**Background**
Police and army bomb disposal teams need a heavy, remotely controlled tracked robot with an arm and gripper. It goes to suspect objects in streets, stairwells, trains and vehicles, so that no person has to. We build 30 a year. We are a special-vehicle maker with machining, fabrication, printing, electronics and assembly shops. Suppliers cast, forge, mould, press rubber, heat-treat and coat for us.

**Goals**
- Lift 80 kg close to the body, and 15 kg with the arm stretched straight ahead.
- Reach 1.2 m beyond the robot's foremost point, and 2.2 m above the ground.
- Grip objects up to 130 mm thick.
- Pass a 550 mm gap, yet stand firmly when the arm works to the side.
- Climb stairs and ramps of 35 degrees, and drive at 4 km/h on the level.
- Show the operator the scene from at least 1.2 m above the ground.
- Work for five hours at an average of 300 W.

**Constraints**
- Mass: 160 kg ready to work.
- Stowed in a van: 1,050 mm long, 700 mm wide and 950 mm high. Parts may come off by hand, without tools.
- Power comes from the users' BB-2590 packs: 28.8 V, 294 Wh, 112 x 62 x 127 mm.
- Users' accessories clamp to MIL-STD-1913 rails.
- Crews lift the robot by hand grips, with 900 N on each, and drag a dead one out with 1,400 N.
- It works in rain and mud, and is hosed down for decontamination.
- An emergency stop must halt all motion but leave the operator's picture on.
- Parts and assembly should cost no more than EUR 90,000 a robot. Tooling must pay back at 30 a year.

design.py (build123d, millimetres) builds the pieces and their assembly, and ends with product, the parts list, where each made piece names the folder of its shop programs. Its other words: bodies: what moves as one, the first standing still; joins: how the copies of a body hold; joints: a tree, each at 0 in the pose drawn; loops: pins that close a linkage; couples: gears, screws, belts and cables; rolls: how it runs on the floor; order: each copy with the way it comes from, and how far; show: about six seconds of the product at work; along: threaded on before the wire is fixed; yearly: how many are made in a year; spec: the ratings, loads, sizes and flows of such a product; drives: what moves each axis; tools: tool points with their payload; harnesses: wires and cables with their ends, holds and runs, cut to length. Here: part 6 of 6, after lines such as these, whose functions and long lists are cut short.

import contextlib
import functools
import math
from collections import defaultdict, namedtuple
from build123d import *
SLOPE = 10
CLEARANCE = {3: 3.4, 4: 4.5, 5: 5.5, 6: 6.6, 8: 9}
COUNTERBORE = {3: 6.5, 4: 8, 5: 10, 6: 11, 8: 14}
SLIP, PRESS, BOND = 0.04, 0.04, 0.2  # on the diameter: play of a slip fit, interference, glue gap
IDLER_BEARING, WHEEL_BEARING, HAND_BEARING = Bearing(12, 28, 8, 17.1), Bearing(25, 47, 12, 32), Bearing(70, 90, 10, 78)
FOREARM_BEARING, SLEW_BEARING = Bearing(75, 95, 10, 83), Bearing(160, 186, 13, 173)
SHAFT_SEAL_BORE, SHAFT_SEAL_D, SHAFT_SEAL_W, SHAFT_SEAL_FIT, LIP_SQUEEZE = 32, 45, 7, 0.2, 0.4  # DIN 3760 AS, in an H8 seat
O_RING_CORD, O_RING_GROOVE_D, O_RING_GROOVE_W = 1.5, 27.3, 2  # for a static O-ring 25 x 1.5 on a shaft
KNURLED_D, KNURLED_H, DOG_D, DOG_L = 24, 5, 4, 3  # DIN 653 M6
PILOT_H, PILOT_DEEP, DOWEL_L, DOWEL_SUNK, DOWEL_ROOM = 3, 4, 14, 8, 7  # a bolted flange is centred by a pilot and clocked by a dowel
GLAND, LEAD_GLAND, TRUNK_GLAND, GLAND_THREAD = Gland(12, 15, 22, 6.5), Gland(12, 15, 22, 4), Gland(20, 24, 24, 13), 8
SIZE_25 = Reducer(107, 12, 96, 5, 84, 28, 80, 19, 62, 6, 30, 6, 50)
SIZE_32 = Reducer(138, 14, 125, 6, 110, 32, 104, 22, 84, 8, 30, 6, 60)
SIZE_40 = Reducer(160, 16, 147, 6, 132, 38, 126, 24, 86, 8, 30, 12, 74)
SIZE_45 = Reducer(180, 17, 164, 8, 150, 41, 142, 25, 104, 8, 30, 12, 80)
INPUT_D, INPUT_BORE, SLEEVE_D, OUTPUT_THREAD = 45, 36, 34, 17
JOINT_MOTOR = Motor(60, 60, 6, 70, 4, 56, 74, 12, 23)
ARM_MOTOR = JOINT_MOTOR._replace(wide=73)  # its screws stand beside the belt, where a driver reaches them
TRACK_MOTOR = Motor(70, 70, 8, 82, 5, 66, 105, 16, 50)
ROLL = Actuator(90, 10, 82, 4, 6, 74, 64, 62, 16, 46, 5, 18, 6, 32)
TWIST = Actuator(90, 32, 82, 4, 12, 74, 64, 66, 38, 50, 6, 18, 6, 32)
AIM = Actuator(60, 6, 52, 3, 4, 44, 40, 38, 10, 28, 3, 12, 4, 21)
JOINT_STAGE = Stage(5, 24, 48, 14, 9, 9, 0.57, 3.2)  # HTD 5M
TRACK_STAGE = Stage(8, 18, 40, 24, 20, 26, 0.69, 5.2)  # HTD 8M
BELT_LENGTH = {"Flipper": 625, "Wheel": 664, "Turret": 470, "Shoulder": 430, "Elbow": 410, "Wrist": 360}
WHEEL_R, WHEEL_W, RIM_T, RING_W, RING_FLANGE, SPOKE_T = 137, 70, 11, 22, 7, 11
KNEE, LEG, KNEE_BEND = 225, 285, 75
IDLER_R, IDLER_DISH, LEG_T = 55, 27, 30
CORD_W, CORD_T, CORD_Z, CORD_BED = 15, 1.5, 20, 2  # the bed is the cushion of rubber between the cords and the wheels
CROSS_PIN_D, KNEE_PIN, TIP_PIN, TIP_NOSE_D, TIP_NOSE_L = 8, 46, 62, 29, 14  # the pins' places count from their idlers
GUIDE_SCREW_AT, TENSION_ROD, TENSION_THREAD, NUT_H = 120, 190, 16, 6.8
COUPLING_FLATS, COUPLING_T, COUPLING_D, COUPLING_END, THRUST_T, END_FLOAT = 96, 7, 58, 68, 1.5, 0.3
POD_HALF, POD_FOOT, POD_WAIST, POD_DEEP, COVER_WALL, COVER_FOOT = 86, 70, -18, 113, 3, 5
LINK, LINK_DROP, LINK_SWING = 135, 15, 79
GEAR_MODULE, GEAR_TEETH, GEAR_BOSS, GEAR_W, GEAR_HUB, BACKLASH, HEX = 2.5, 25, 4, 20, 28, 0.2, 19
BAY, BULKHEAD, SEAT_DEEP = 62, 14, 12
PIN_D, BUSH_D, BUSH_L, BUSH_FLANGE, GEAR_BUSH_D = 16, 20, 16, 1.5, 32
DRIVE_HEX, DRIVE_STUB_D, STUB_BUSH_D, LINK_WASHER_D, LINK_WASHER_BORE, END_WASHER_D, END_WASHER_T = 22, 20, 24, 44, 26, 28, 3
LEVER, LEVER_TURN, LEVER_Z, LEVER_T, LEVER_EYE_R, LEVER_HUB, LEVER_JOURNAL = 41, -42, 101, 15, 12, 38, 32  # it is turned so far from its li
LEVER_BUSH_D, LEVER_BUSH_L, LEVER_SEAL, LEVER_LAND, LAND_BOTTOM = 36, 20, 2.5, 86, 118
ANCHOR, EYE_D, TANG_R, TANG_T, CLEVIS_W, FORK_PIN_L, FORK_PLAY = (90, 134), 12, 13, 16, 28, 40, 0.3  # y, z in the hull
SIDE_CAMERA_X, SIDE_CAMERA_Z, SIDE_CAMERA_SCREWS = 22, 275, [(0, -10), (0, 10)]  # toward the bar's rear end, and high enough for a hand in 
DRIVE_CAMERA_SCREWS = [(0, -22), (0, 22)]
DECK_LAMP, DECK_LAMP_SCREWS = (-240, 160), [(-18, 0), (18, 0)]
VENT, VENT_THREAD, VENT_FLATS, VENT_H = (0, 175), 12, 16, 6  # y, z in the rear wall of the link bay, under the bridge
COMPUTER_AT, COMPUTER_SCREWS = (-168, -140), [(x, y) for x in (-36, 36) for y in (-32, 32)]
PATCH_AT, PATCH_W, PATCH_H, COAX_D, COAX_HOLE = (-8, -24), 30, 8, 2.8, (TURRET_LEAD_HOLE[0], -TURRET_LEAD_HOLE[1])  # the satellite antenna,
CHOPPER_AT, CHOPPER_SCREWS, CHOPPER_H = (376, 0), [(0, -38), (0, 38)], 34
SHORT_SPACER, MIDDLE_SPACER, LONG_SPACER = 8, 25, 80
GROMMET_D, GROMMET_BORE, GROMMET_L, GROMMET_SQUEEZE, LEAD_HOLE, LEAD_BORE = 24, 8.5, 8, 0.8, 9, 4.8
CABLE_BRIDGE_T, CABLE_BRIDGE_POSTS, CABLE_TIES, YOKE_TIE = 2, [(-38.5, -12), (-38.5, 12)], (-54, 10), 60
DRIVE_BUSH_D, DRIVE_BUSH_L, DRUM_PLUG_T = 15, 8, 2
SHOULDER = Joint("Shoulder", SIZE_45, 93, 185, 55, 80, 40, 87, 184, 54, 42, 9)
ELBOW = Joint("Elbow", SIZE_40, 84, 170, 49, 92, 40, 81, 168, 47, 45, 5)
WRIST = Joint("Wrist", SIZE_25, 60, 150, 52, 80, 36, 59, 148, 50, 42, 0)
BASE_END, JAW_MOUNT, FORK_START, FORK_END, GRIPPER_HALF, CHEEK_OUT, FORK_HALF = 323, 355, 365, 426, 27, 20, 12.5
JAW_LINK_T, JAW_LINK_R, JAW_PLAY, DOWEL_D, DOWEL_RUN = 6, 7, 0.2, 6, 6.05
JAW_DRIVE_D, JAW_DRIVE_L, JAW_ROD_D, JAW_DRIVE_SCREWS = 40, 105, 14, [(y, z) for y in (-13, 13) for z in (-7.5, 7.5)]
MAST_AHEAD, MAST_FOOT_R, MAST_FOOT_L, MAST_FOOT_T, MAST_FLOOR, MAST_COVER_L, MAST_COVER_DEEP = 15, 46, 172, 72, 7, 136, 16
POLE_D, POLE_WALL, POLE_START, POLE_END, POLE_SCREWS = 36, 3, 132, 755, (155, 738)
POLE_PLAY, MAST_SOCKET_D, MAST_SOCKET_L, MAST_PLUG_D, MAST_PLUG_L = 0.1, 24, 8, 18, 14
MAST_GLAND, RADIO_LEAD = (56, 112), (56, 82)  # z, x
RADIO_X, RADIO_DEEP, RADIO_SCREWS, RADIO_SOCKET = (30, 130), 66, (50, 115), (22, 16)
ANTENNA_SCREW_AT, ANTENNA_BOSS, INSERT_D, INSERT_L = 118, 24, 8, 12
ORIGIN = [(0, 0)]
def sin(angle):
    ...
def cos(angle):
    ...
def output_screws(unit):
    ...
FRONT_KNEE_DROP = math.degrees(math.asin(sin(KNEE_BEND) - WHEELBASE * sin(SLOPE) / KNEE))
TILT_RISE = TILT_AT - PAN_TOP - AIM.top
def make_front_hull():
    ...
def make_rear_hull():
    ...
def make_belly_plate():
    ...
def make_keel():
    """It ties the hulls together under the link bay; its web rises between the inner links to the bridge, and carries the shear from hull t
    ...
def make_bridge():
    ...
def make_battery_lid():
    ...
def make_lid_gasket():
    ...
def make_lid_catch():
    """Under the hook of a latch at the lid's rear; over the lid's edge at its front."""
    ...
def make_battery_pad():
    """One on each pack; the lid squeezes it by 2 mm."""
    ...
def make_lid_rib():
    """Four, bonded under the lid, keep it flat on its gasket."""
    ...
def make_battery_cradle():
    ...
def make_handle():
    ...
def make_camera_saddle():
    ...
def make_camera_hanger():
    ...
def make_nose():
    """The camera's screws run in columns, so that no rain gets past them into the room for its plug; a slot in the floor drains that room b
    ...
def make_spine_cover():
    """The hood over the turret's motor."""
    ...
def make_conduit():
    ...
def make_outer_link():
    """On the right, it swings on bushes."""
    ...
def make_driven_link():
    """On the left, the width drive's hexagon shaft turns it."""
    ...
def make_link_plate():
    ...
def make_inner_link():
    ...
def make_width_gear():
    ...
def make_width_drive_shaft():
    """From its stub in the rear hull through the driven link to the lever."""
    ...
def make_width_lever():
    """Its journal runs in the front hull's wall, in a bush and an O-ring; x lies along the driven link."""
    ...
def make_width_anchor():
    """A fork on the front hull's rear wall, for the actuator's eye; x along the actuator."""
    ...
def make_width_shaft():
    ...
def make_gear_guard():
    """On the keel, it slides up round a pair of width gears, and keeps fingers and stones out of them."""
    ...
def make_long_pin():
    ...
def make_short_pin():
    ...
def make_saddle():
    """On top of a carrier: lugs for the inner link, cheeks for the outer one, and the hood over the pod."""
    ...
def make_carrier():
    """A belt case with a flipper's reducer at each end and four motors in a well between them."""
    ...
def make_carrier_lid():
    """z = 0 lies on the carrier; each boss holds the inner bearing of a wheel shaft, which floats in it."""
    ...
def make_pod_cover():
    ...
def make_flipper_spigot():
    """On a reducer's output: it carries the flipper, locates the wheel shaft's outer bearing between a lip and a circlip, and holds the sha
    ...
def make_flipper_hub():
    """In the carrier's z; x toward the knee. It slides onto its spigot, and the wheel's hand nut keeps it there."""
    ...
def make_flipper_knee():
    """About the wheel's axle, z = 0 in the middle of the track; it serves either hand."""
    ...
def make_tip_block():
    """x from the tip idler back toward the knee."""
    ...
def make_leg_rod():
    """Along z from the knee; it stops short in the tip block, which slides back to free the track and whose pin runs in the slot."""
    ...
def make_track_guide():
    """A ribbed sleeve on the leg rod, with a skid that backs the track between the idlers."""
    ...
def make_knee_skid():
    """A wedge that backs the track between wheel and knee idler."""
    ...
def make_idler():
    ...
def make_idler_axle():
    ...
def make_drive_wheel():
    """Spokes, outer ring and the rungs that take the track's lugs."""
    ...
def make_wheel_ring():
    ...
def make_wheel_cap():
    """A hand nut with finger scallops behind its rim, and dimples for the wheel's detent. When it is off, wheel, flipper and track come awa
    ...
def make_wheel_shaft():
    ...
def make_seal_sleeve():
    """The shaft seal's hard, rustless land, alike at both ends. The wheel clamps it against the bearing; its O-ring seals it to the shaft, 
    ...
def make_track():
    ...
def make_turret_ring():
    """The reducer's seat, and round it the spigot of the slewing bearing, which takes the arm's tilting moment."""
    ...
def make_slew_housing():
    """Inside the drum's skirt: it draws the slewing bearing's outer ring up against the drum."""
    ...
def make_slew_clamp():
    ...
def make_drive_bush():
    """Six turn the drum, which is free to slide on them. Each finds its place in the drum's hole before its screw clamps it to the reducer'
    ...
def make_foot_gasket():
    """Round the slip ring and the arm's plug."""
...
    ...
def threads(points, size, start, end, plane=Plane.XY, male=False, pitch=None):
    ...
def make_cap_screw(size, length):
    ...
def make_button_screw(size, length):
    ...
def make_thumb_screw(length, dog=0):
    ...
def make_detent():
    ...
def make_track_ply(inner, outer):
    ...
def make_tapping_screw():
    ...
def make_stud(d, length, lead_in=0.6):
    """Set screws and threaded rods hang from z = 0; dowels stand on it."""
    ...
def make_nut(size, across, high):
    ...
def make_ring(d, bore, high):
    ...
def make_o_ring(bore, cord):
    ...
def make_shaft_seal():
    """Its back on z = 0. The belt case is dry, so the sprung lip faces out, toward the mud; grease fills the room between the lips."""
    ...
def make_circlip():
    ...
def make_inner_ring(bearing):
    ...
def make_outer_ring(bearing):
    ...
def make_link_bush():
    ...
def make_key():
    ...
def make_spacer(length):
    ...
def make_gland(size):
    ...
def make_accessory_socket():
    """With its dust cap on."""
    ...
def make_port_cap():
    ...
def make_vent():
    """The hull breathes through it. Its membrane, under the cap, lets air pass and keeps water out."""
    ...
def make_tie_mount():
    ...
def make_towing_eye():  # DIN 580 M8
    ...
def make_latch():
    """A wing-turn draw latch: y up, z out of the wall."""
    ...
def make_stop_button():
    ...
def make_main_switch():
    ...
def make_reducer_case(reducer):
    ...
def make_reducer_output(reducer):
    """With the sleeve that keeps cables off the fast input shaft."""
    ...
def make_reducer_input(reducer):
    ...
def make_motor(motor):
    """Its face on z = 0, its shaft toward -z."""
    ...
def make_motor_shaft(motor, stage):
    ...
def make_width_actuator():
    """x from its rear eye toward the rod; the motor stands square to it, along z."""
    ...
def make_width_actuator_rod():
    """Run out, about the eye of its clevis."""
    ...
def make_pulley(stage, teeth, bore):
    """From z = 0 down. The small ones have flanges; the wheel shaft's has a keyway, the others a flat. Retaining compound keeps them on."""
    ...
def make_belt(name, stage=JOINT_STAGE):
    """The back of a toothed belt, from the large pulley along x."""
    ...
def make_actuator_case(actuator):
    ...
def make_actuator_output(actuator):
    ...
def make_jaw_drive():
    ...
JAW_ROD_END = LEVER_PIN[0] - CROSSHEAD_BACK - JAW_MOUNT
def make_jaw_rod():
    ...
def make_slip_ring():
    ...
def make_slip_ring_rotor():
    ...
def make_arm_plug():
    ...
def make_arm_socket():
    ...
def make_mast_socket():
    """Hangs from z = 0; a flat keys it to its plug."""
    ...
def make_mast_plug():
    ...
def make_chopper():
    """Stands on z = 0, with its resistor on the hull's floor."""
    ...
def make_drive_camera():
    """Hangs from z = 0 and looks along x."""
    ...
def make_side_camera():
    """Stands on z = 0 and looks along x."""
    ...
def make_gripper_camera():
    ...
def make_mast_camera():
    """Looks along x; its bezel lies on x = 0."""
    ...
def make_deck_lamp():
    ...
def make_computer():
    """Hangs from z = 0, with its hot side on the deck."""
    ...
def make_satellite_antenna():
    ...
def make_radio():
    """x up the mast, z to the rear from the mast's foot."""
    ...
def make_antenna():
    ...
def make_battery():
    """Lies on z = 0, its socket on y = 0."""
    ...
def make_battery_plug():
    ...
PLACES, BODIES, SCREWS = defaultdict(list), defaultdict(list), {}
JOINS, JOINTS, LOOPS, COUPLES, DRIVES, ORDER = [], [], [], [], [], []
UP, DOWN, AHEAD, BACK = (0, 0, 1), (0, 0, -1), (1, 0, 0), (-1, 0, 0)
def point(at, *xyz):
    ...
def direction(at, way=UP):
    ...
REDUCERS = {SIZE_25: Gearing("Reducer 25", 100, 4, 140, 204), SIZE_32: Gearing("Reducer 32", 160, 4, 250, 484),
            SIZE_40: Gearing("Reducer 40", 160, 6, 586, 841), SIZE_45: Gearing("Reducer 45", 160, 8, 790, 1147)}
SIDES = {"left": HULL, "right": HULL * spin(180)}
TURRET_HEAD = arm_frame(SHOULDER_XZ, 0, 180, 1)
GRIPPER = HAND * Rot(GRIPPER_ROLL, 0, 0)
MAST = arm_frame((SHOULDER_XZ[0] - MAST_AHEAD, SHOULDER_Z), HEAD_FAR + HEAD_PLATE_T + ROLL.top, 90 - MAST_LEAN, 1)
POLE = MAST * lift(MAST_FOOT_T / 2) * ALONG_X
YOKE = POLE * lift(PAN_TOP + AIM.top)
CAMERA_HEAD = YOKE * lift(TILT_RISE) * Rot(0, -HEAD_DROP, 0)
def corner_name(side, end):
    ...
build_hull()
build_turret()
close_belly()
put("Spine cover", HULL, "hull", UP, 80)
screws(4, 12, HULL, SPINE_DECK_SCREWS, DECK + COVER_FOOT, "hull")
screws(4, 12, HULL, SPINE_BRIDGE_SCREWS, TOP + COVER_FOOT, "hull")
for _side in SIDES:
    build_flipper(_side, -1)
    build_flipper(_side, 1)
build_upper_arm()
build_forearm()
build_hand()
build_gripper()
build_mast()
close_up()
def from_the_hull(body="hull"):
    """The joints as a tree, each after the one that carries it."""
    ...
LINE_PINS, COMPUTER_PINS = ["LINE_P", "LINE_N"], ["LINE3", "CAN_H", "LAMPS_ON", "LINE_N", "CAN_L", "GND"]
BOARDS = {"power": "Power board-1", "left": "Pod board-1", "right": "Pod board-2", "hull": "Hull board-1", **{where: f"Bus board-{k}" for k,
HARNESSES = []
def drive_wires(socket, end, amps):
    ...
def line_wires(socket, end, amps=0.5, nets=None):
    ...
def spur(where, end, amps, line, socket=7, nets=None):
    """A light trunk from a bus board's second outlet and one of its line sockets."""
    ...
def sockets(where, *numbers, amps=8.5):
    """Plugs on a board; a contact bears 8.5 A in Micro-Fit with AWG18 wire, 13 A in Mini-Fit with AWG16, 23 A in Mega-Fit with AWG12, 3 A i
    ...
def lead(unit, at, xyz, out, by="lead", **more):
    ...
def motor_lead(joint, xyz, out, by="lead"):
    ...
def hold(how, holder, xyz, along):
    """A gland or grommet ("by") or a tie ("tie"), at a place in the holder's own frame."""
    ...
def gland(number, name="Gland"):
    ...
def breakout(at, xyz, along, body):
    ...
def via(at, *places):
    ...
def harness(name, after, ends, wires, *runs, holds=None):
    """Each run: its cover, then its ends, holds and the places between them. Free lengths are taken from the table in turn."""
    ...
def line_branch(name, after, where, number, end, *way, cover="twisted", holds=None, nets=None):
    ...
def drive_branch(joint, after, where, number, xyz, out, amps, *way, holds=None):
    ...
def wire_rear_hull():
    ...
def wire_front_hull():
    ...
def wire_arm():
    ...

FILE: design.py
def wire_mast():
    done = "@camera head"
    harness("Mast trunk", "Gland-4", {**sockets("turret", 5, 9), **sockets("mast", 2)}, spur("turret", "mast J2", 5, 1.2, 9, LINE_PINS),
            (None, "turret J5", *via(TURRET_HEAD, (-9, -20, 50), (-8, -50, 34), (0, -80, 30)), "turret"),
            (None, "turret J9", *via(TURRET_HEAD, (27, -8, 52), (8, -50, 36), (4, -80, 30)), "turret"),
            ("sleeve", "turret", *via(TURRET_HEAD, (95, -86, 32), (135, -45, 50), (140, 30, 100), (125, 85, 142)), "foot"),
            (None, "foot", *via(MAST, (62, -15, 64), (78, 10, 64)), "mast J2"), holds={"turret": gland(3), "foot": gland(4)})
    for socket in ("turret J5", "turret J9"):
        HARNESSES[-1]["ends"][socket]["after"] = BOARDS["turret"]
    drive_branch("mast", "Gland-4", "mast", 4, (22, 0, -ROLL.deep), DOWN, 3, *via(MAST, (40, -4, 79), (58, -12, 70)))
    line_branch("Radio", "Antenna holder-1", "mast", 7, lead("Radio-1", MAST, (RADIO_LEAD[1], MAST_FOOT_R, RADIO_LEAD[0]), (0, -1, 0)), *via(MAST, (92, 15, 62), (97, -8, 58)))
    socket = lead("Mast socket-1", PLACES["Mast socket"][0], (0, 5, -MAST_SOCKET_L), DOWN)
    short_row, long_row = [lead("Mast plug-1", PLACES["Mast plug"][0], (x, 0, MAST_PLUG_L), UP, "solder", pitch=2.5, row=direction(POLE, (0, 1, 0))) for x in (4, -2)]
    wires = drive_wires("mast J5", "pan", 0.7) + drive_wires("mast J6", "tilt", 0.7) + line_wires("mast J8", "camera")
    harness("Mast socket", "Mast socket-1", {**sockets("mast", 5, 6, 8), "socket": socket}, [[net, start, f"socket.{pin}", *rest] for pin, (net, start, _, *rest) in enumerate(wires, 1)],
            (None, "socket", *via(MAST, (100, 4, 46), (80, -2, 62)), "mast J5"), (None, "socket", *via(MAST, (104, 2, 46), (90, -4, 60)), "mast J6"), (None, "socket", *via(MAST, (110, -2, 50), (107, -9, 56)), "mast J8"))
    harness("Pan drive", done, {"plug": short_row, "pan": motor_lead("pan", (14, 0, -AIM.deep), DOWN)},
            [[net, f"plug.{pin}", *rest] for pin, (net, _, *rest) in enumerate(wires[:4], 1)], ("twisted", "plug", *via(POLE, (7, 0, POLE_END - 20)), "pan"))
    harness("Mast head", done, {"plug": long_row, "tilt": motor_lead("tilt", (0, 15, -AIM.deep), DOWN), "camera": lead("Mast camera-1", PLACES["Mast camera"][0], (-32, 24, -24), BACK)},
            [[net, f"plug.{pin}", *rest] for pin, (net, _, *rest) in enumerate(wires[4:], 1)],
            (None, "plug", *via(POLE, (-2, 0, POLE_END - 20)), *via(YOKE, (0, 0, -5), (3, 14, 15), (2, 50, 14), (0, 68, 32)), "yoke", *via(YOKE, (0, 68, TILT_RISE - 8), (0, 50, TILT_RISE)), "head"),
            (None, "head", *via(CAMERA_HEAD, (4, -28, 8), (16, -24, 4)), "tilt"), (None, "head", *via(CAMERA_HEAD, (0, -28, -10), (-10, -26, -24)), "camera"),
            holds={"yoke": hold("tie", "Mast yoke-1", (0, 69, YOKE_TIE), UP), "head": breakout(CAMERA_HEAD, (0, -8, 0), (0, -1, 0), "camera head")})
    for k, side in enumerate((-1, 1)):
        ends = {"radio": lead("Radio-1", POLE, (MAST_FOOT_R + RADIO_SOCKET[0], side * RADIO_SOCKET[1], RADIO_X[0] - 6), DOWN, "SMA"), "antenna": lead(f"Antenna-{k + 1}", PLACES["Antenna"][k], (0, 0, -6), DOWN, "SMA")}
        harness(f"Antenna {k + 1}", "Antenna-2", ends, [], (None, "radio", *via(POLE, (102, side * 22, -32)), "antenna"))
        HARNESSES[-1]["cables"] = [{"kind": "coax", "d": 5, "from": "radio", "to": "antenna", "amps": 0.2}]


wire_rear_hull()
wire_front_hull()
wire_arm()
wire_mast()

# ================================================================ product
BLACK, BLUE, NYLON, RUBBER, STEEL = "#2a2d35 paint", "#1e3f9e plastic", "#30333b plastic", "#3b3e46 rubber", "blackened steel"

MADE = {
    ("aluminium 7075-T6", BLACK): "Outer link, Driven link, Inner link, Saddle, Flipper spigot, Flipper hub, Flipper knee, Tip block, Leg rod, Drive wheel, Turret head, Head plate, Shoulder housing, Elbow housing, "
                                  "Wrist housing, Elbow spool, Wrist spool, Forearm root, Roll housing, Forearm collar, Forearm spindle, Forearm flange, Hand block, Gripper spindle, Gripper body, Finger, "
                                  "Barrel housing, Keel, Slew housing, Slew clamp, Width anchor",
    ("aluminium 6061-T6", BLACK): "Front hull, Rear hull, Bridge, Lid catch, Handle, Conduit, Carrier, Carrier lid, Wheel ring, Wheel cap, Turret ring, Turret drum, Tube collar, "
                                  "Upper arm tube, Forearm tube, Elbow lid, Forearm rail, Wrist rail, Hand rail, Hand barrel, Mast foot, Mast pole, Pan housing, Lid rib",
    ("aluminium 5052-H32", BLACK): "Belly plate, Battery lid, Hand lid, Yoke cover, Cable bridge",
    ("aluminium 5052-H32", "#6b6f78 paint"): "Link plate",
    ("alloy steel 42CrMo4", STEEL): "Width gear, Width drive shaft, Width lever, Width shaft, Drive bush, Long pin, Short pin, Idler axle, Wheel shaft, Crosshead, Jaw crank, Jaw rocker",
    ("stainless steel 420", "steel"): "Seal sleeve",
    ("PA12", BLUE): "Pod cover, Shoulder cover, Elbow cover, Wrist cover, Hand cap",
    ("PA12", NYLON): "Nose, Gear guard, Spine cover, Camera saddle, Camera hanger, Battery cradle, Track guide, Accessory shoe, Mast cover, Mast sleeve, Mast yoke, Camera head, Antenna holder, "
                     "Knee skid, Elbow grab, Elbow rest, Rail bed, Grooved shoe",
    ("aluminium 7075-T6", "black anodised"): "Idler",
    ("rubber NR", RUBBER): "Track, Finger pad",
    ("foam", "black foam"): "Battery pad, Lid gasket, Foot gasket",  # soft closed-cell EPDM, 35 kPa at a quarter
    ("FR4", "green"): "Power board, Pod board, Hull board, Bus board",
}


def bought(name, grams, finish=BLACK, **more):
    return {"bought": name, "grams": grams, "finish": finish, **more}


SERVO = "brushless servo gearmotor 28 V {} with spring brake, multi-turn absolute encoder and CAN drive"
HOLLOW = "hollow-shaft strain wave servo actuator 28 V {} with brake, two absolute encoders and CAN drive"
JAW_DRIVE = "linear servo actuator 28 V 60 W, 15:1 and self-locking lead screw, 8 kN, with force sensor and CAN drive"
WIDTH_ACTUATOR = "linear servo actuator 28 V 200 W, bevel planetary 20:1 and ball screw 20 x 5, 12 kN, 25 kN static, with bushed eyes, spring brake, absolute encoder and CAN drive"
SLIP_RING = "capsule slip ring 22 mm, 4 ways of 10 A and 4 of 5 A, IP65"
BOUGHT = {
    **{name + part: bought(SERVO.format(f"200 W, planetary {REDUCERS[reducer].planetary}:1, slotted flange,"), grams, finish)
       for name, reducer in (("Joint", SIZE_32), *[joint[:2] for joint in (SHOULDER, ELBOW, WRIST)]) for part, grams, finish in ((" motor", 760, BLACK), (" motor shaft", 90, "steel"))},
    "Track motor": bought(SERVO.format("400 W, planetary 25:1, slotted flange,"), 1650),
    "Track motor shaft": bought(SERVO.format("400 W, planetary 25:1, slotted flange,"), 180, "steel"),
    "Width actuator": bought(WIDTH_ACTUATOR, 3200),
    "Width actuator rod": bought(WIDTH_ACTUATOR, 450, "steel"),
    "Jaw drive": bought(JAW_DRIVE, 560, threads=threads(JAW_DRIVE_SCREWS, 4, 0, -8)),
    "Jaw drive rod": bought(JAW_DRIVE, 90, "steel", threads=threads(ORIGIN, 6, JAW_ROD_END, JAW_ROD_END - 14)),
    "Slip ring": bought(SLIP_RING, 35, "black plastic"),
    "Slip ring rotor": bought(SLIP_RING, 5, "brass"),
    "Pulley 24-5M": bought("HTD timing pulley 24-5M-09, flanged", 35, "aluminium"),
    "Pulley 48-5M": bought("HTD timing pulley 48-5M-09", 100, "aluminium"),
    "Pulley 18-8M": bought("HTD timing pulley 18-8M-20, flanged", 210, "steel"),
    "Pulley 40-8M": bought("HTD timing pulley 40-8M-20", 450, "aluminium"),
    "Link bush": bought("flanged bronze bush 16 x 20 x 16", 18, "bronze", material="sintered bronze"),
    "Gear bush": bought("bronze bush 28 x 32 x 12", 16, "bronze", material="sintered bronze"),
    "Thrust washer": bought("PTFE-lined thrust washer 32 x 54 x 1.5", 16, "bronze"),
    "Lever bush": bought("bronze bush 32 x 36 x 20", 30, "bronze", material="sintered bronze"),
    "Stub bush": bought("bronze bush 20 x 24 x 12", 12, "bronze", material="sintered bronze"),
    "Link washer": bought("PTFE-lined thrust washer 26 x 44 x 1.5", 11, "bronze"),
    "End washer": bought("large washer DIN 440, 9 x 28 x 3", 13, "steel"),
    "Lever washer": bought("sintered bronze thrust washer 32 x 40 x 1.5", 5, "bronze"),
    "Circlip": bought("circlip for a bore, DIN 472 47 x 1.75", 6, STEEL, material="spring steel", flexible=True),
    "Shaft seal": bought(f"radial shaft seal DIN 3760 AS {SHAFT_SEAL_BORE} x {SHAFT_SEAL_D} x {SHAFT_SEAL_W}, NBR, two lips, stainless spring", 9, "black rubber", material="rubber NBR"),
    "Drum plug": bought("blanking plug for a 15 mm hole", 0.5, "black rubber", material="rubber EPDM"),
    "Port cap": bought("knurled sealing cap M12 x 1.5 for a spare port, aluminium", 10, "aluminium", threads=threads(ORIGIN, 12, 0, -GLAND_THREAD, male=True)),
    "Vent": bought("screw-in pressure equalising vent M12 x 1.5 with ePTFE membrane, 4 l/min at 70 mbar, IP67", 3, "black plastic", threads=threads(ORIGIN, VENT_THREAD, 0, -GLAND_THREAD, male=True)),
    "Sleeve cap": bought("knurled blanking plug for a plain 12 mm hole, aluminium", 10, "aluminium"),
    "Lead gland": bought("cable gland M12 x 1.5 with a two-hole sealing insert, IP68", 4, "black plastic", threads=threads(ORIGIN, LEAD_GLAND.thread, 0, -GLAND_THREAD, male=True)),
    "Track cord": bought("endless rubberised aramid belt 15 x 1.5", 42, RUBBER, material="rubber NR"),  # aramid in rubber
    "Track cushion": bought("uncured cushion rubber, strip 15 x 2", 51, RUBBER, material="rubber NR"),
    "Pole screw": bought("knurled thumb screw DIN 653 M6 x 20 with dog point, stainless", 22, "steel", threads=threads(ORIGIN, 6, 0, -20, male=True)),
    "Antenna screw": bought("knurled thumb screw DIN 653 M6 x 16, nylon", 3, "black plastic", threads=threads(ORIGIN, 6, 0, -16, male=True)),
    "Threaded insert": bought("knurled heat-set insert M6 x 12", 2, "brass", material="brass C360", threads=threads(ORIGIN, 6, 0, -INSERT_L)),
    "Mast plug": bought("keyed blind-mating plug insert, 10 ways of 7 A, IP65", 14, "black plastic"),
    "Mast socket": bought("keyed blind-mating socket insert, 10 ways of 7 A, IP65", 8, "black plastic"),
    "Accessory socket": bought("M12 hybrid panel socket, 8 ways, 7 A on its power pins, IP67, with dust cap", 18, "steel", threads=threads(ORIGIN, 12, 0, -GLAND_THREAD, male=True)),
    "Cap detent": bought("press-fit ball plunger 6 x 7, stainless", 1, "steel"),
    "Blanking plug": bought("blanking plug for a 6.5 mm hole", 0.2, "black rubber", material="rubber EPDM"),
    "Trunk gland": bought("cable gland M20 x 1.5 with a five-hole sealing insert, IP68", 12, "black plastic", threads=threads(ORIGIN, TRUNK_GLAND.thread, 0, -GLAND_THREAD, male=True)),
    "Arm plug": bought("blind-mating panel plug, 8 ways of 10 A, IP65", 10, "black plastic"),
    "Arm socket": bought("floating blind-mating panel socket, 8 ways of 10 A, IP65", 10, "black plastic"),
    "Braking chopper": bought("braking chopper 34.5 V 1000 W, with two 600 W thick-film resistors for a heat sink, 50 A peak", 300, "aluminium", threads=threads(CHOPPER_SCREWS, 4, 0, 10)),
    "Lead grommet": bought("cable grommet for a 9 mm hole", 1, "black rubber", material="rubber EPDM"),
    "Coax grommet": bought("split cable grommet for a 9 mm hole and a 3 mm cable", 1, "black rubber", material="rubber EPDM"),
    "Key": bought("parallel key DIN 6885 A 8 x 7 x 22", 9, "steel"),
    "Idler washer": bought("large washer ISO 7093, 6.4 x 18, stainless", 3, "steel"),
    "Towing eye": bought("eye bolt DIN 580 M8", 55, STEEL, threads=threads(ORIGIN, 8, 0, -13, male=True)),
    "Latch": bought("wing-turn draw latch clip", 45, "#55595f paint"),
    "Stop button": bought("emergency stop button 16 mm, normally closed, 30 V 2 A", 30, "#c0281e plastic", threads=threads(ORIGIN, 16, 0, -14, male=True, pitch=1)),
    "Main switch": bought("rotary main switch 16 mm, 30 V 6 A, IP67", 25, "black plastic", threads=threads(ORIGIN, 16, 0, -14, male=True, pitch=1)),
    **{name + " nut": bought("panel nut M16 x 1", 3, "steel", threads=threads(ORIGIN, 16, 0, 4, pitch=1)) for name in ("Stop button", "Main switch")},
    "Drive camera": bought("drive camera with two pairs of LED lamps and power-line modem, 28 V 12 W, IP67", 480, threads=threads(DRIVE_CAMERA_SCREWS, 5, 0, -12)),
    "Side camera": bought("accessory camera with LED lamps and power-line modem, 28 V 8 W, IP67", 450, threads=threads(SIDE_CAMERA_SCREWS, 5, 0, 11)),
    "Gripper camera": bought("gripper camera with LED lamps and power-line modem, 28 V 6 W, IP67", 190),
    "Mast camera": bought("zoom camera with two LED lamps, microphone and power-line modem, 28 V 12 W, IP67", 260, "#17181c paint"),
    "Deck lamp": bought("LED work lamp 28 V 6 W, IP67", 140, material="aluminium", threads=threads(DECK_LAMP_SCREWS, 4, 0, 10)),
    "Computer": bought("embedded computer 28 V 25 W with inertial unit, satellite receiver, CAN, power-line modem and an open-collector output", 450, "aluminium", threads=threads(COMPUTER_SCREWS, 4, 0, -10)),
    "Satellite antenna": bought("self-adhesive active GNSS patch antenna 30 x 30 x 8, 3.3 V, IP67, with RG174 lead", 20, "black plastic"),
    "Radio": bought("2 x 2 MIMO mesh radio with power-line modem, 28 V 15 W", 550),
    "Antenna": bought("rod antenna 480 mm, SMA", 130, "black plastic"),
    "Battery": bought("BB-2590 lithium-ion battery pack 28.8 V 294 Wh with protection circuit and thermistor", 1400, "#7b7656 plastic"),
    "Battery plug": bought("BB-2590 battery plug, six pins, keyed, 10 A", 20, "black plastic"),
    "Grommet": bought("split cable grommet for a 24 mm hole", 4, "black rubber", material="rubber EPDM"),
    "Tie mount": bought("adhesive cable tie mount 19 x 19", 0.7, "black plastic", material="PA6"),
    "Gland": {"bought": "GLAND M12"},
    "Nut M8": {"bought": "ISO4032 M8"},
    "Tension rod": {"bought": f"ROD M8x{TENSION_ROD}"},
    "Wheel stud": {"bought": "ROD M10x30"},
    "Cross pin": {"bought": "ISO2338 8x30"},
    "Dowel": {"bought": f"ISO2338 {DOWEL_D}x{DOWEL_L}"},
    "Blanking screw": {"bought": "ISO7380 M5x8", "finish": "steel"},
    "Link dowel": {"bought": "ISO2338 6x24"},
    "Pivot dowel": {"bought": "ISO2338 6x40"},
    "Anchor pin": {"bought": f"ISO2338 {EYE_D}x{FORK_PIN_L}"},
    "Lever pin": {"bought": f"ISO2338 {EYE_D}x{CLEVIS_W}"},
    "Lever seal": {"bought": f"ORING {LEVER_JOURNAL}x{LEVER_SEAL}"},
    "Sleeve O-ring": {"bought": f"ORING {WHEEL_BEARING.bore}x{O_RING_CORD}"},
    "Tapping screw": {"bought": "TAPPING 2.9x13", "finish": STEEL},
    **{name: {"bought": standard, "finish": STEEL} for name, standard in SCREWS.items()},
    **{f"{name} belt": bought(f"high-power HTD timing belt {length}-" + ("8M-20" if name == "Wheel" else "5M-09"), 75 if name == "Wheel" else 15, "black rubber", material="rubber CR") for name, length in BELT_LENGTH.items()},
    **{f"Spacer {length}": bought(f"hexagon spacer M3 x {length}, male and female", 0.2 * length, "brass", threads=threads(ORIGIN, 3, 0, -5, male=True) + threads(ORIGIN, 3, length, length - 6))
       for length in (SHORT_SPACER, MIDDLE_SPACER, LONG_SPACER)},
}
for _ring, _grams in (("inner", 7), ("outer", 15)):
    BOUGHT |= {f"Idler bearing {_ring}": bought("sealed ball bearing 6001-2RS", _grams, "steel"), f"Wheel bearing {_ring}": bought("sealed ball bearing 6005-2RS", 40, "steel"), f"Hand bearing {_ring}": bought("sealed thin ball bearing 6814", 70, "steel")}
    BOUGHT |= {f"Forearm bearing {_ring}": bought("sealed thin ball bearing 6815", 75, "steel"), f"Slewing bearing {_ring}": bought("sealed slim crossed roller bearing 160 x 186 x 13", 295, "steel")}
for _reducer, _grams in ((SIZE_25, 1500), (SIZE_32, 3200), (SIZE_40, 5000), (SIZE_45, 7000)):
    _name, _ratio = REDUCERS[_reducer][:2]
    _unit = f"strain wave reducer unit, size {_name[-2:]}, {_ratio}:1, hollow shaft, with crossed roller bearing and lip seals"
    _tapped = threads(output_screws(_reducer), _reducer.out_screw, _reducer.top, _reducer.top - OUTPUT_THREAD)
    BOUGHT |= {_name + " case": bought(_unit, 0.6 * _grams - 120, "steel"), _name + " output": bought(_unit, 0.4 * _grams - 80, STEEL, threads=_tapped), _name + " input": bought(_unit, 200, "steel")}
for _name, _actuator, _rating, _grams in (("Forearm actuator", TWIST, "size 25, 200 W, 160:1,", 2300), ("Roll actuator", ROLL, "150 W, 160:1,", 1500), ("Aim actuator", AIM, "20 W, 100:1,", 320)):
    _tapped = threads(output_screws(_actuator), _actuator.out_screw, _actuator.top, 2)
    BOUGHT |= {_name: bought(HOLLOW.format(_rating), 0.75 * _grams), _name + " output": bought(HOLLOW.format(_rating), 0.25 * _grams, STEEL, threads=_tapped)}

CORNERS = [corner_name(side, end) for side in SIDES for end in (-1, 1)]
GRIP = point(GRIPPER, 540, 0, 0)
NARROWING = (0, 2, 5, 8, 12, 16, 20)


def driven(distance):
    """How far each wheel turns while the robot drives forward."""
    return {corner + " track": round(math.degrees(distance / WHEEL_R)) * (1 if "left" in corner else -1) for corner in CORNERS}


def stance(width):
    """As the tracks draw in, the carriers sink; the flippers rise so that the hull keeps its height."""
    sunk, move = LINK * (sin(LINK_DROP + width) - sin(LINK_DROP)) * cos(SLOPE), {"width": width}
    for side in SIDES:
        for end in (-1, 1):
            drop = KNEE_BEND if "rear" in corner_name(side, end) else FRONT_KNEE_DROP
            move[corner_name(side, end) + " flipper"] = round(end * (drop - math.degrees(math.asin(sin(drop) - sunk / KNEE))), 1)
    return move


if __name__ == "__main__":
    assembly = Compound(children=[
        *[at * make_front_hull() for at in PLACES["Front hull"]],  # Front hull
        *[at * make_turret_ring() for at in PLACES["Turret ring"]],  # Turret ring
        *[at * make_width_anchor() for at in PLACES["Width anchor"]],  # Width anchor
        *[at * make_width_lever() for at in PLACES["Width lever"]],  # Width lever
        *[at * make_hull_board() for at in PLACES["Hull board"]],  # Hull board
        *[at * make_bus_board() for at in PLACES["Bus board"]],  # Bus board
        *[at * make_nose() for at in PLACES["Nose"]],  # Nose
        *[at * make_long_pin() for at in PLACES["Long pin"]],  # Long pin
        *[at * make_conduit() for at in PLACES["Conduit"]],  # Conduit
        *[at * make_carrier() for at in PLACES["Carrier"]],  # Carrier
        *[at * make_wheel_shaft() for at in PLACES["Wheel shaft"]],  # Wheel shaft
        *[at * make_carrier_lid() for at in PLACES["Carrier lid"]],  # Carrier lid
        *[at * make_pod_board() for at in PLACES["Pod board"]],  # Pod board
        *[at * make_saddle() for at in PLACES["Saddle"]],  # Saddle
        *[at * make_inner_link() for at in PLACES["Inner link"]],  # Inner link
        *[at * make_width_drive_shaft() for at in PLACES["Width drive shaft"]],  # Width drive shaft
        *[at * make_width_gear() for at in PLACES["Width gear"]],  # Width gear
        *[at * make_short_pin() for at in PLACES["Short pin"]],  # Short pin
        *[at * make_outer_link() for at in PLACES["Outer link"]],  # Outer link
        *[at * make_driven_link() for at in PLACES["Driven link"]],  # Driven link
        *[at * make_link_plate() for at in PLACES["Link plate"]],  # Link plate
        *[at * make_width_shaft() for at in PLACES["Width shaft"]],  # Width shaft
        *[at * make_rear_hull() for at in PLACES["Rear hull"]],  # Rear hull
        *[at * make_camera_hanger() for at in PLACES["Camera hanger"]],  # Camera hanger
        *[at * make_power_board() for at in PLACES["Power board"]],  # Power board
        *[at * make_battery_cradle() for at in PLACES["Battery cradle"]],  # Battery cradle
        *[at * make_bridge() for at in PLACES["Bridge"]],  # Bridge
        *[at * make_handle() for at in PLACES["Handle"]],  # Handle
        *[at * make_camera_saddle() for at in PLACES["Camera saddle"]],  # Camera saddle
        *[at * make_lid_catch() for at in PLACES["Lid catch"]],  # Lid catch
        *[at * make_slew_housing() for at in PLACES["Slew housing"]],  # Slew housing
        *[at * make_slew_clamp() for at in PLACES["Slew clamp"]],  # Slew clamp
        *[at * make_turret_drum() for at in PLACES["Turret drum"]],  # Turret drum
        *[at * make_drive_bush() for at in PLACES["Drive bush"]],  # Drive bush
        *[at * make_foot_gasket() for at in PLACES["Foot gasket"]],  # Foot gasket
        *[at * make_turret_head() for at in PLACES["Turret head"]],  # Turret head
        *[at * make_belly_plate() for at in PLACES["Belly plate"]],  # Belly plate
        *[at * make_keel() for at in PLACES["Keel"]],  # Keel
        *[at * make_gear_guard() for at in PLACES["Gear guard"]],  # Gear guard
        *[at * make_spine_cover() for at in PLACES["Spine cover"]],  # Spine cover
        *[at * make_flipper_spigot() for at in PLACES["Flipper spigot"]],  # Flipper spigot
        *[at * make_seal_sleeve() for at in PLACES["Seal sleeve"]],  # Seal sleeve
        *[at * make_flipper_knee() for at in PLACES["Flipper knee"]],  # Flipper knee
        *[at * make_leg_rod() for at in PLACES["Leg rod"]],  # Leg rod
        *[at * make_tip_block() for at in PLACES["Tip block"]],  # Tip block
        *[at * make_track_guide() for at in PLACES["Track guide"]],  # Track guide
        *[at * make_knee_skid() for at in PLACES["Knee skid"]],  # Knee skid
        *[at * make_idler_axle() for at in PLACES["Idler axle"]],  # Idler axle
        *[at * make_idler() for at in PLACES["Idler"]],  # Idler
        *[at * make_flipper_hub() for at in PLACES["Flipper hub"]],  # Flipper hub
        *[at * make_drive_wheel() for at in PLACES["Drive wheel"]],  # Drive wheel
        *[at * make_wheel_ring() for at in PLACES["Wheel ring"]],  # Wheel ring
        *[at * make_wheel_cap() for at in PLACES["Wheel cap"]],  # Wheel cap
        *[at * make_track() for at in PLACES["Track"]],  # Track
        *[at * make_shoulder_housing() for at in PLACES["Shoulder housing"]],  # Shoulder housing
        *[at * make_upper_arm_tube() for at in PLACES["Upper arm tube"]],  # Upper arm tube
        *[at * make_tube_collar() for at in PLACES["Tube collar"]],  # Tube collar
        *[at * make_elbow_housing() for at in PLACES["Elbow housing"]],  # Elbow housing
        *[at * make_cable_bridge() for at in PLACES["Cable bridge"]],  # Cable bridge
        *[at * make_elbow_rest() for at in PLACES["Elbow rest"]],  # Elbow rest
        *[at * make_elbow_grab() for at in PLACES["Elbow grab"]],  # Elbow grab
        *[at * make_elbow_spool() for at in PLACES["Elbow spool"]],  # Elbow spool
        *[at * make_forearm_root() for at in PLACES["Forearm root"]],  # Forearm root
        *[at * make_roll_housing() for at in PLACES["Roll housing"]],  # Roll housing
        *[at * make_forearm_collar() for at in PLACES["Forearm collar"]],  # Forearm collar
        *[at * make_forearm_spindle() for at in PLACES["Forearm spindle"]],  # Forearm spindle
        *[at * make_forearm_flange() for at in PLACES["Forearm flange"]],  # Forearm flange
        *[at * make_forearm_tube() for at in PLACES["Forearm tube"]],  # Forearm tube
        *[at * make_wrist_housing() for at in PLACES["Wrist housing"]],  # Wrist housing
        *[at * make_accessory_shoe() for at in PLACES["Accessory shoe"]],  # Accessory shoe
        *[at * make_grooved_shoe() for at in PLACES["Grooved shoe"]],  # Grooved shoe
        *[at * make_rail_bed() for at in PLACES["Rail bed"]],  # Rail bed
        *[at * make_forearm_rail() for at in PLACES["Forearm rail"]],  # Forearm rail
        *[at * make_wrist_rail() for at in PLACES["Wrist rail"]],  # Wrist rail
        *[at * make_wrist_spool() for at in PLACES["Wrist spool"]],  # Wrist spool
        *[at * make_hand_block() for at in PLACES["Hand block"]],  # Hand block
        *[at * make_hand_lid() for at in PLACES["Hand lid"]],  # Hand lid
        *[at * make_barrel_housing() for at in PLACES["Barrel housing"]],  # Barrel housing
        *[at * make_hand_barrel() for at in PLACES["Hand barrel"]],  # Hand barrel
        *[at * make_hand_rail() for at in PLACES["Hand rail"]],  # Hand rail
        *[at * make_gripper_spindle() for at in PLACES["Gripper spindle"]],  # Gripper spindle
        *[at * make_gripper_body() for at in PLACES["Gripper body"]],  # Gripper body
        *[at * make_crosshead() for at in PLACES["Crosshead"]],  # Crosshead
        *[at * make_finger() for at in PLACES["Finger"]],  # Finger
        *[at * make_finger_pad() for at in PLACES["Finger pad"]],  # Finger pad
        *[at * make_jaw_crank() for at in PLACES["Jaw crank"]],  # Jaw crank
        *[at * make_jaw_rocker() for at in PLACES["Jaw rocker"]],  # Jaw rocker
        *[at * make_mast_foot() for at in PLACES["Mast foot"]],  # Mast foot
        *[at * make_head_plate() for at in PLACES["Head plate"]],  # Head plate
        *[at * make_antenna_holder() for at in PLACES["Antenna holder"]],  # Antenna holder
        *[at * make_mast_pole() for at in PLACES["Mast pole"]],  # Mast pole
        *[at * make_mast_sleeve() for at in PLACES["Mast sleeve"]],  # Mast sleeve
        *[at * make_pan_housing() for at in PLACES["Pan housing"]],  # Pan housing
        *[at * make_mast_yoke() for at in PLACES["Mast yoke"]],  # Mast yoke
        *[at * make_camera_head() for at in PLACES["Camera head"]],  # Camera head
        *[at * make_yoke_cover() for at in PLACES["Yoke cover"]],  # Yoke cover
        *[at * make_mast_cover() for at in PLACES["Mast cover"]],  # Mast cover
        *[at * make_shoulder_cover() for at in PLACES["Shoulder cover"]],  # Shoulder cover
        *[at * make_elbow_cover() for at in PLACES["Elbow cover"]],  # Elbow cover
        *[at * make_wrist_cover() for at in PLACES["Wrist cover"]],  # Wrist cover
        *[at * make_elbow_lid() for at in PLACES["Elbow lid"]],  # Elbow lid
        *[at * make_hand_cap() for at in PLACES["Hand cap"]],  # Hand cap
        *[at * make_pod_cover() for at in PLACES["Pod cover"]],  # Pod cover
        *[at * make_battery_lid() for at in PLACES["Battery lid"]],  # Battery lid
        *[at * make_lid_gasket() for at in PLACES["Lid gasket"]],  # Lid gasket
        *[at * make_lid_rib() for at in PLACES["Lid rib"]],  # Lid rib
        *[at * make_battery_pad() for at in PLACES["Battery pad"]],  # Battery pad
        *[at * make_ring(GEAR_BUSH_D + PRESS, GEAR_HUB, SEAT_DEEP) for at in PLACES["Gear bush"]],  # Gear bush
        *[at * make_reducer_case(SIZE_32) for at in PLACES["Reducer 32 case"]],  # Reducer 32 case
        *[at * make_reducer_output(SIZE_32) for at in PLACES["Reducer 32 output"]],  # Reducer 32 output
        *[at * make_reducer_input(SIZE_32) for at in PLACES["Reducer 32 input"]],  # Reducer 32 input
        *[at * make_stud(DOWEL_D, DOWEL_L) for at in PLACES["Dowel"]],  # Dowel
        *[at * make_motor(JOINT_MOTOR) for at in PLACES["Joint motor"]],  # Joint motor
        *[at * make_motor_shaft(JOINT_MOTOR, JOINT_STAGE) for at in PLACES["Joint motor shaft"]],  # Joint motor shaft
        *[at * make_pulley(JOINT_STAGE, JOINT_STAGE.large, INPUT_D) for at in PLACES["Pulley 48-5M"]],  # Pulley 48-5M
        *[at * make_pulley(JOINT_STAGE, JOINT_STAGE.small, JOINT_MOTOR.shaft) for at in PLACES["Pulley 24-5M"]],  # Pulley 24-5M
        *[at * make_belt("Turret") for at in PLACES["Turret belt"]],  # Turret belt
        *[at * make_ring(LEAD_HOLE + GROMMET_SQUEEZE, LEAD_BORE, -GROMMET_L) for at in PLACES["Lead grommet"]],  # Lead grommet
        *[at * make_ring(LEAD_HOLE + GROMMET_SQUEEZE, COAX_D, -GROMMET_L) for at in PLACES["Coax grommet"]],  # Coax grommet
        *[at * make_o_ring(LEVER_JOURNAL, LEVER_SEAL) for at in PLACES["Lever seal"]],  # Lever seal
        *[at * make_ring(LEVER_BUSH_D + PRESS, LEVER_JOURNAL, LEVER_BUSH_L) for at in PLACES["Lever bush"]],  # Lever bush
        *[at * make_width_actuator() for at in PLACES["Width actuator"]],  # Width actuator
        *[at * make_width_actuator_rod() for at in PLACES["Width actuator rod"]],  # Width actuator rod
        *[at * make_stud(EYE_D, FORK_PIN_L, 1.2) for at in PLACES["Anchor pin"]],  # Anchor pin
        *[at * make_stud(EYE_D, CLEVIS_W, 1.2) for at in PLACES["Lever pin"]],  # Lever pin
        *[at * make_ring(LINK_WASHER_D, LINK_WASHER_BORE, THRUST_T) for at in PLACES["Link washer"]],  # Link washer
        *[at * make_ring(END_WASHER_D, CLEARANCE[8], END_WASHER_T) for at in PLACES["End washer"]],  # End washer
        *[at * make_ring(40, LEVER_JOURNAL, THRUST_T) for at in PLACES["Lever washer"]],  # Lever washer
        *[at * make_ring(STUB_BUSH_D + PRESS, DRIVE_STUB_D, SEAT_DEEP) for at in PLACES["Stub bush"]],  # Stub bush
        *[at * make_gland(LEAD_GLAND) for at in PLACES["Lead gland"]],  # Lead gland
        *[at * make_port_cap() for at in PLACES["Port cap"]],  # Port cap
        *[at * make_port_cap() for at in PLACES["Sleeve cap"]],  # Sleeve cap
        *[at * make_vent() for at in PLACES["Vent"]],  # Vent
        *[at * make_computer() for at in PLACES["Computer"]],  # Computer
        *[at * make_satellite_antenna() for at in PLACES["Satellite antenna"]],  # Satellite antenna
        *[at * make_spacer(8) for at in PLACES["Spacer 8"]],  # Spacer 8
        *[at * make_deck_lamp() for at in PLACES["Deck lamp"]],  # Deck lamp
        *[at * make_tie_mount() for at in PLACES["Tie mount"]],  # Tie mount
        *[at * make_belt("Flipper") for at in PLACES["Flipper belt"]],  # Flipper belt
        *[at * make_motor(TRACK_MOTOR) for at in PLACES["Track motor"]],  # Track motor
        *[at * make_motor_shaft(TRACK_MOTOR, TRACK_STAGE) for at in PLACES["Track motor shaft"]],  # Track motor shaft
        *[at * make_pulley(TRACK_STAGE, TRACK_STAGE.small, TRACK_MOTOR.shaft) for at in PLACES["Pulley 18-8M"]],  # Pulley 18-8M
        *[at * make_key() for at in PLACES["Key"]],  # Key
        *[at * make_pulley(TRACK_STAGE, TRACK_STAGE.large, WHEEL_BEARING.bore) for at in PLACES["Pulley 40-8M"]],  # Pulley 40-8M
        *[at * make_outer_ring(WHEEL_BEARING) for at in PLACES["Wheel bearing outer"]],  # Wheel bearing outer
        *[at * make_inner_ring(WHEEL_BEARING) for at in PLACES["Wheel bearing inner"]],  # Wheel bearing inner
        *[at * make_circlip() for at in PLACES["Circlip"]],  # Circlip
        *[at * make_shaft_seal() for at in PLACES["Shaft seal"]],  # Shaft seal
        *[at * make_o_ring(WHEEL_BEARING.bore, O_RING_CORD) for at in PLACES["Sleeve O-ring"]],  # Sleeve O-ring

        *[at * make_belt("Wheel", TRACK_STAGE) for at in PLACES["Wheel belt"]],  # Wheel belt
        *[at * make_spacer(80) for at in PLACES["Spacer 80"]],  # Spacer 80
        *[at * make_gland(TRUNK_GLAND) for at in PLACES["Trunk gland"]],  # Trunk gland
        *[at * make_link_bush() for at in PLACES["Link bush"]],  # Link bush
        *[at * make_button_screw(5, 8) for at in PLACES["Blanking screw"]],  # Blanking screw
        *[at * make_drive_camera() for at in PLACES["Drive camera"]],  # Drive camera
        *[at * make_towing_eye() for at in PLACES["Towing eye"]],  # Towing eye
        *[at * make_nut(8, 13, NUT_H) for at in PLACES["Nut M8"]],  # Nut M8
        *[at * make_chopper() for at in PLACES["Braking chopper"]],  # Braking chopper
        *[at * make_side_camera() for at in PLACES["Side camera"]],  # Side camera
        *[at * make_gland(GLAND) for at in PLACES["Gland"]],  # Gland
        *[at * make_accessory_socket() for at in PLACES["Accessory socket"]],  # Accessory socket
        *[at * make_stop_button() for at in PLACES["Stop button"]],  # Stop button
        *[at * make_nut(16, 20, 4) for at in PLACES["Stop button nut"]],  # Stop button nut
        *[at * make_main_switch() for at in PLACES["Main switch"]],  # Main switch
        *[at * make_nut(16, 20, 4) for at in PLACES["Main switch nut"]],  # Main switch nut
        *[at * make_outer_ring(SLEW_BEARING) for at in PLACES["Slewing bearing outer"]],  # Slewing bearing outer
        *[at * make_inner_ring(SLEW_BEARING) for at in PLACES["Slewing bearing inner"]],  # Slewing bearing inner
        *[at * make_stud(DRIVE_BUSH_D + 0.4, -DRUM_PLUG_T, 0.3) for at in PLACES["Drum plug"]],  # Drum plug
        *[at * make_slip_ring() for at in PLACES["Slip ring"]],  # Slip ring
        *[at * make_slip_ring_rotor() for at in PLACES["Slip ring rotor"]],  # Slip ring rotor
        *[at * make_arm_plug() for at in PLACES["Arm plug"]],  # Arm plug
        *[at * make_stud(CROSS_PIN_D, LEG_T) for at in PLACES["Cross pin"]],  # Cross pin
        *[at * make_arm_socket() for at in PLACES["Arm socket"]],  # Arm socket
        *[at * make_ring(GROMMET_D + GROMMET_SQUEEZE, GROMMET_BORE, -GROMMET_L) for at in PLACES["Grommet"]],  # Grommet
        *[at * make_stud(8, -TENSION_ROD) for at in PLACES["Tension rod"]],  # Tension rod
        *[at * make_outer_ring(IDLER_BEARING) for at in PLACES["Idler bearing outer"]],  # Idler bearing outer
        *[at * make_inner_ring(IDLER_BEARING) for at in PLACES["Idler bearing inner"]],  # Idler bearing inner
        *[at * make_ring(18, 6.4, 1.6) for at in PLACES["Idler washer"]],  # Idler washer
        *[at * make_ring(54, 32, THRUST_T) for at in PLACES["Thrust washer"]],  # Thrust washer
        *[at * make_stud(10, -30) for at in PLACES["Wheel stud"]],  # Wheel stud
        *[at * make_detent() for at in PLACES["Cap detent"]],  # Cap detent
        *[at * make_track_ply(CORD_BED, CORD_BED + CORD_T) for at in PLACES["Track cord"]],  # Track cord
        *[at * make_track_ply(0, CORD_BED) for at in PLACES["Track cushion"]],  # Track cushion
        *[at * make_reducer_case(SIZE_40) for at in PLACES["Reducer 40 case"]],  # Reducer 40 case
        *[at * make_reducer_output(SIZE_40) for at in PLACES["Reducer 40 output"]],  # Reducer 40 output
        *[at * make_reducer_input(SIZE_40) for at in PLACES["Reducer 40 input"]],  # Reducer 40 input
        *[at * make_motor(ARM_MOTOR) for at in PLACES["Elbow motor"]],  # Elbow motor
        *[at * make_motor_shaft(ARM_MOTOR, JOINT_STAGE) for at in PLACES["Elbow motor shaft"]],  # Elbow motor shaft
        *[at * make_belt("Elbow") for at in PLACES["Elbow belt"]],  # Elbow belt
        *[at * make_spacer(25) for at in PLACES["Spacer 25"]],  # Spacer 25
        *[at * make_reducer_case(SIZE_45) for at in PLACES["Reducer 45 case"]],  # Reducer 45 case
        *[at * make_reducer_output(SIZE_45) for at in PLACES["Reducer 45 output"]],  # Reducer 45 output
        *[at * make_reducer_input(SIZE_45) for at in PLACES["Reducer 45 input"]],  # Reducer 45 input
        *[at * make_motor(ARM_MOTOR) for at in PLACES["Shoulder motor"]],  # Shoulder motor
        *[at * make_motor_shaft(ARM_MOTOR, JOINT_STAGE) for at in PLACES["Shoulder motor shaft"]],  # Shoulder motor shaft
        *[at * make_belt("Shoulder") for at in PLACES["Shoulder belt"]],  # Shoulder belt
        *[at * make_actuator_case(TWIST) for at in PLACES["Forearm actuator"]],  # Forearm actuator
        *[at * make_actuator_output(TWIST) for at in PLACES["Forearm actuator output"]],  # Forearm actuator output
        *[at * make_outer_ring(FOREARM_BEARING) for at in PLACES["Forearm bearing outer"]],  # Forearm bearing outer
        *[at * make_inner_ring(FOREARM_BEARING) for at in PLACES["Forearm bearing inner"]],  # Forearm bearing inner
        *[at * make_reducer_case(SIZE_25) for at in PLACES["Reducer 25 case"]],  # Reducer 25 case
        *[at * make_reducer_output(SIZE_25) for at in PLACES["Reducer 25 output"]],  # Reducer 25 output
        *[at * make_reducer_input(SIZE_25) for at in PLACES["Reducer 25 input"]],  # Reducer 25 input
        *[at * make_motor(ARM_MOTOR) for at in PLACES["Wrist motor"]],  # Wrist motor
        *[at * make_motor_shaft(ARM_MOTOR, JOINT_STAGE) for at in PLACES["Wrist motor shaft"]],  # Wrist motor shaft
        *[at * make_belt("Wrist") for at in PLACES["Wrist belt"]],  # Wrist belt
        *[at * make_actuator_case(ROLL) for at in PLACES["Roll actuator"]],  # Roll actuator
        *[at * make_actuator_output(ROLL) for at in PLACES["Roll actuator output"]],  # Roll actuator output
        *[at * make_outer_ring(HAND_BEARING) for at in PLACES["Hand bearing outer"]],  # Hand bearing outer
        *[at * make_inner_ring(HAND_BEARING) for at in PLACES["Hand bearing inner"]],  # Hand bearing inner
        *[at * make_jaw_drive() for at in PLACES["Jaw drive"]],  # Jaw drive
        *[at * make_jaw_rod() for at in PLACES["Jaw drive rod"]],  # Jaw drive rod
        *[at * make_stud(DOWEL_D, 24) for at in PLACES["Link dowel"]],  # Link dowel
        *[at * make_stud(DOWEL_D, 2 * CHEEK_OUT) for at in PLACES["Pivot dowel"]],  # Pivot dowel
        *[at * make_gripper_camera() for at in PLACES["Gripper camera"]],  # Gripper camera
        *[at * make_radio() for at in PLACES["Radio"]],  # Radio
        *[at * make_antenna() for at in PLACES["Antenna"]],  # Antenna
        *[at * make_ring(INSERT_D + 0.1, 6, -INSERT_L) for at in PLACES["Threaded insert"]],  # Threaded insert
        *[at * make_thumb_screw(16) for at in PLACES["Antenna screw"]],  # Antenna screw
        *[at * make_mast_socket() for at in PLACES["Mast socket"]],  # Mast socket
        *[at * make_actuator_case(AIM) for at in PLACES["Aim actuator"]],  # Aim actuator
        *[at * make_actuator_output(AIM) for at in PLACES["Aim actuator output"]],  # Aim actuator output
        *[at * make_stud(COUNTERBORE[3] + 0.4, -COVER_WALL) for at in PLACES["Blanking plug"]],  # Blanking plug
        *[at * make_tapping_screw() for at in PLACES["Tapping screw"]],  # Tapping screw
        *[at * make_mast_camera() for at in PLACES["Mast camera"]],  # Mast camera
        *[at * make_mast_plug() for at in PLACES["Mast plug"]],  # Mast plug
        *[at * make_thumb_screw(20, DOG_L) for at in PLACES["Pole screw"]],  # Pole screw
        *[at * make_battery() for at in PLACES["Battery"]],  # Battery
        *[at * make_battery_plug() for at in PLACES["Battery plug"]],  # Battery plug
        *[at * make_latch() for at in PLACES["Latch"]],  # Latch
        *[at * make_button_screw(3, 8) for at in PLACES["Button screw M3x8"]],  # Button screw M3x8
        *[at * make_button_screw(4, 8) for at in PLACES["Button screw M4x8"]],  # Button screw M4x8
        *[at * make_button_screw(4, 10) for at in PLACES["Button screw M4x10"]],  # Button screw M4x10
        *[at * make_button_screw(4, 16) for at in PLACES["Button screw M4x16"]],  # Button screw M4x16
        *[at * make_button_screw(5, 20) for at in PLACES["Button screw M5x20"]],  # Button screw M5x20
        *[at * make_button_screw(6, 16) for at in PLACES["Button screw M6x16"]],  # Button screw M6x16
        *[at * make_cap_screw(3, 6) for at in PLACES["Cap screw M3x6"]],  # Cap screw M3x6
        *[at * make_cap_screw(3, 10) for at in PLACES["Cap screw M3x10"]],  # Cap screw M3x10
        *[at * make_cap_screw(3, 12) for at in PLACES["Cap screw M3x12"]],  # Cap screw M3x12
        *[at * make_cap_screw(4, 10) for at in PLACES["Cap screw M4x10"]],  # Cap screw M4x10
        *[at * make_cap_screw(4, 12) for at in PLACES["Cap screw M4x12"]],  # Cap screw M4x12
        *[at * make_cap_screw(4, 14) for at in PLACES["Cap screw M4x14"]],  # Cap screw M4x14
        *[at * make_cap_screw(4, 16) for at in PLACES["Cap screw M4x16"]],  # Cap screw M4x16
        *[at * make_cap_screw(4, 20) for at in PLACES["Cap screw M4x20"]],  # Cap screw M4x20
        *[at * make_cap_screw(4, 50) for at in PLACES["Cap screw M4x50"]],  # Cap screw M4x50
        *[at * make_cap_screw(5, 12) for at in PLACES["Cap screw M5x12"]],  # Cap screw M5x12
        *[at * make_cap_screw(5, 16) for at in PLACES["Cap screw M5x16"]],  # Cap screw M5x16
        *[at * make_cap_screw(5, 20) for at in PLACES["Cap screw M5x20"]],  # Cap screw M5x20
        *[at * make_cap_screw(5, 25) for at in PLACES["Cap screw M5x25"]],  # Cap screw M5x25
        *[at * make_cap_screw(5, 30) for at in PLACES["Cap screw M5x30"]],  # Cap screw M5x30
        *[at * make_cap_screw(5, 55) for at in PLACES["Cap screw M5x55"]],  # Cap screw M5x55
        *[at * make_cap_screw(5, 65) for at in PLACES["Cap screw M5x65"]],  # Cap screw M5x65
        *[at * make_cap_screw(5, 80) for at in PLACES["Cap screw M5x80"]],  # Cap screw M5x80
        *[at * make_cap_screw(6, 20) for at in PLACES["Cap screw M6x20"]],  # Cap screw M6x20
        *[at * make_cap_screw(6, 25) for at in PLACES["Cap screw M6x25"]],  # Cap screw M6x25
        *[at * make_cap_screw(6, 30) for at in PLACES["Cap screw M6x30"]],  # Cap screw M6x30
        *[at * make_cap_screw(6, 40) for at in PLACES["Cap screw M6x40"]],  # Cap screw M6x40
        *[at * make_cap_screw(6, 80) for at in PLACES["Cap screw M6x80"]],  # Cap screw M6x80
        *[at * make_cap_screw(8, 16) for at in PLACES["Cap screw M8x16"]],  # Cap screw M8x16
        *[at * make_cap_screw(8, 20) for at in PLACES["Cap screw M8x20"]],  # Cap screw M8x20
        *[at * make_cap_screw(8, 25) for at in PLACES["Cap screw M8x25"]],  # Cap screw M8x25
        *[at * make_cap_screw(8, 30) for at in PLACES["Cap screw M8x30"]],  # Cap screw M8x30
        *[at * make_cap_screw(8, 45) for at in PLACES["Cap screw M8x45"]],  # Cap screw M8x45
        *[at * make_cap_screw(8, 90) for at in PLACES["Cap screw M8x90"]],  # Cap screw M8x90
        *[at * make_stud(6, -8) for at in PLACES["Set screw M6x8"]],  # Set screw M6x8
        *[at * make_stud(6, -10) for at in PLACES["Set screw M6x10"]],  # Set screw M6x10
    ])

product = {
    "name": "Tracked bomb disposal robot",
    "yearly": 30,
    "pieces": {**{name: {"folder": name.lower().replace(" ", "_"), "material": material, "finish": finish} for (material, finish), names in MADE.items() for name in names.split(", ")}, **BOUGHT},
    "bodies": dict(BODIES),
    "joins": JOINS,
    "joints": from_the_hull(),
    "loops": LOOPS,
    "couples": COUPLES,
    "drives": DRIVES,
    # 80 kg is the greatest lift, with the hand hanging within 0.45 m of the shoulder. The controller keeps to a load chart: 18 kg at full reach ahead, less to the side
    "tools": [{"on": "Gripper body-1", "at": GRIP, "payload_kg": 80}],
    "harnesses": HARNESSES,
    "order": ORDER,
    "spec": {"grams": 160000, "volts": 28.8, "watts": 300, "run_hours": 5,
             "loads": [{"on": "Gripper body-1", "newtons": 785, "way": [0, 0, -1], "at": GRIP}, {"on": "Handle-1", "newtons": 900, "way": [0, 0, 1]}, {"on": "Towing eye-2", "newtons": 1400, "way": [-1, 0, 0]}]},
    "rolls": {"along": [-1, 0, 0], "driven_by": "front left knee idler",
              "wheels": [[corner + " knee idler", next(name for name in BODIES[corner + " knee idler"] if name.startswith("Idler-"))] for corner in CORNERS]},
    "show": [
        *[{"move": stance(width), "seconds": 0.12, "steady": True} for width in NARROWING[1:]],
        {"move": {**driven(450), "pan": -40, "tilt": -15, "mast": -10}, "seconds": 1.3},
        *[{"move": stance(width), "seconds": 0.12, "steady": True} for width in reversed(NARROWING[:-1])],
        {"move": {"shoulder": -68, "elbow": -4, "wrist": 5, "gripper roll": -55, "jaws": 15, "pan": 10, "tilt": 0}, "seconds": 1.6},
        {"move": {"jaws": 2}, "seconds": 0.5},
        {"move": {"turret": -75, "shoulder": -22, "elbow": -20, "forearm roll": 35, "wrist": -40, "gripper roll": 125, "mast": 12, "tilt": 20}, "seconds": 1.8},
        {"move": {"jaws": 15}, "seconds": 0.4},
    ],
}
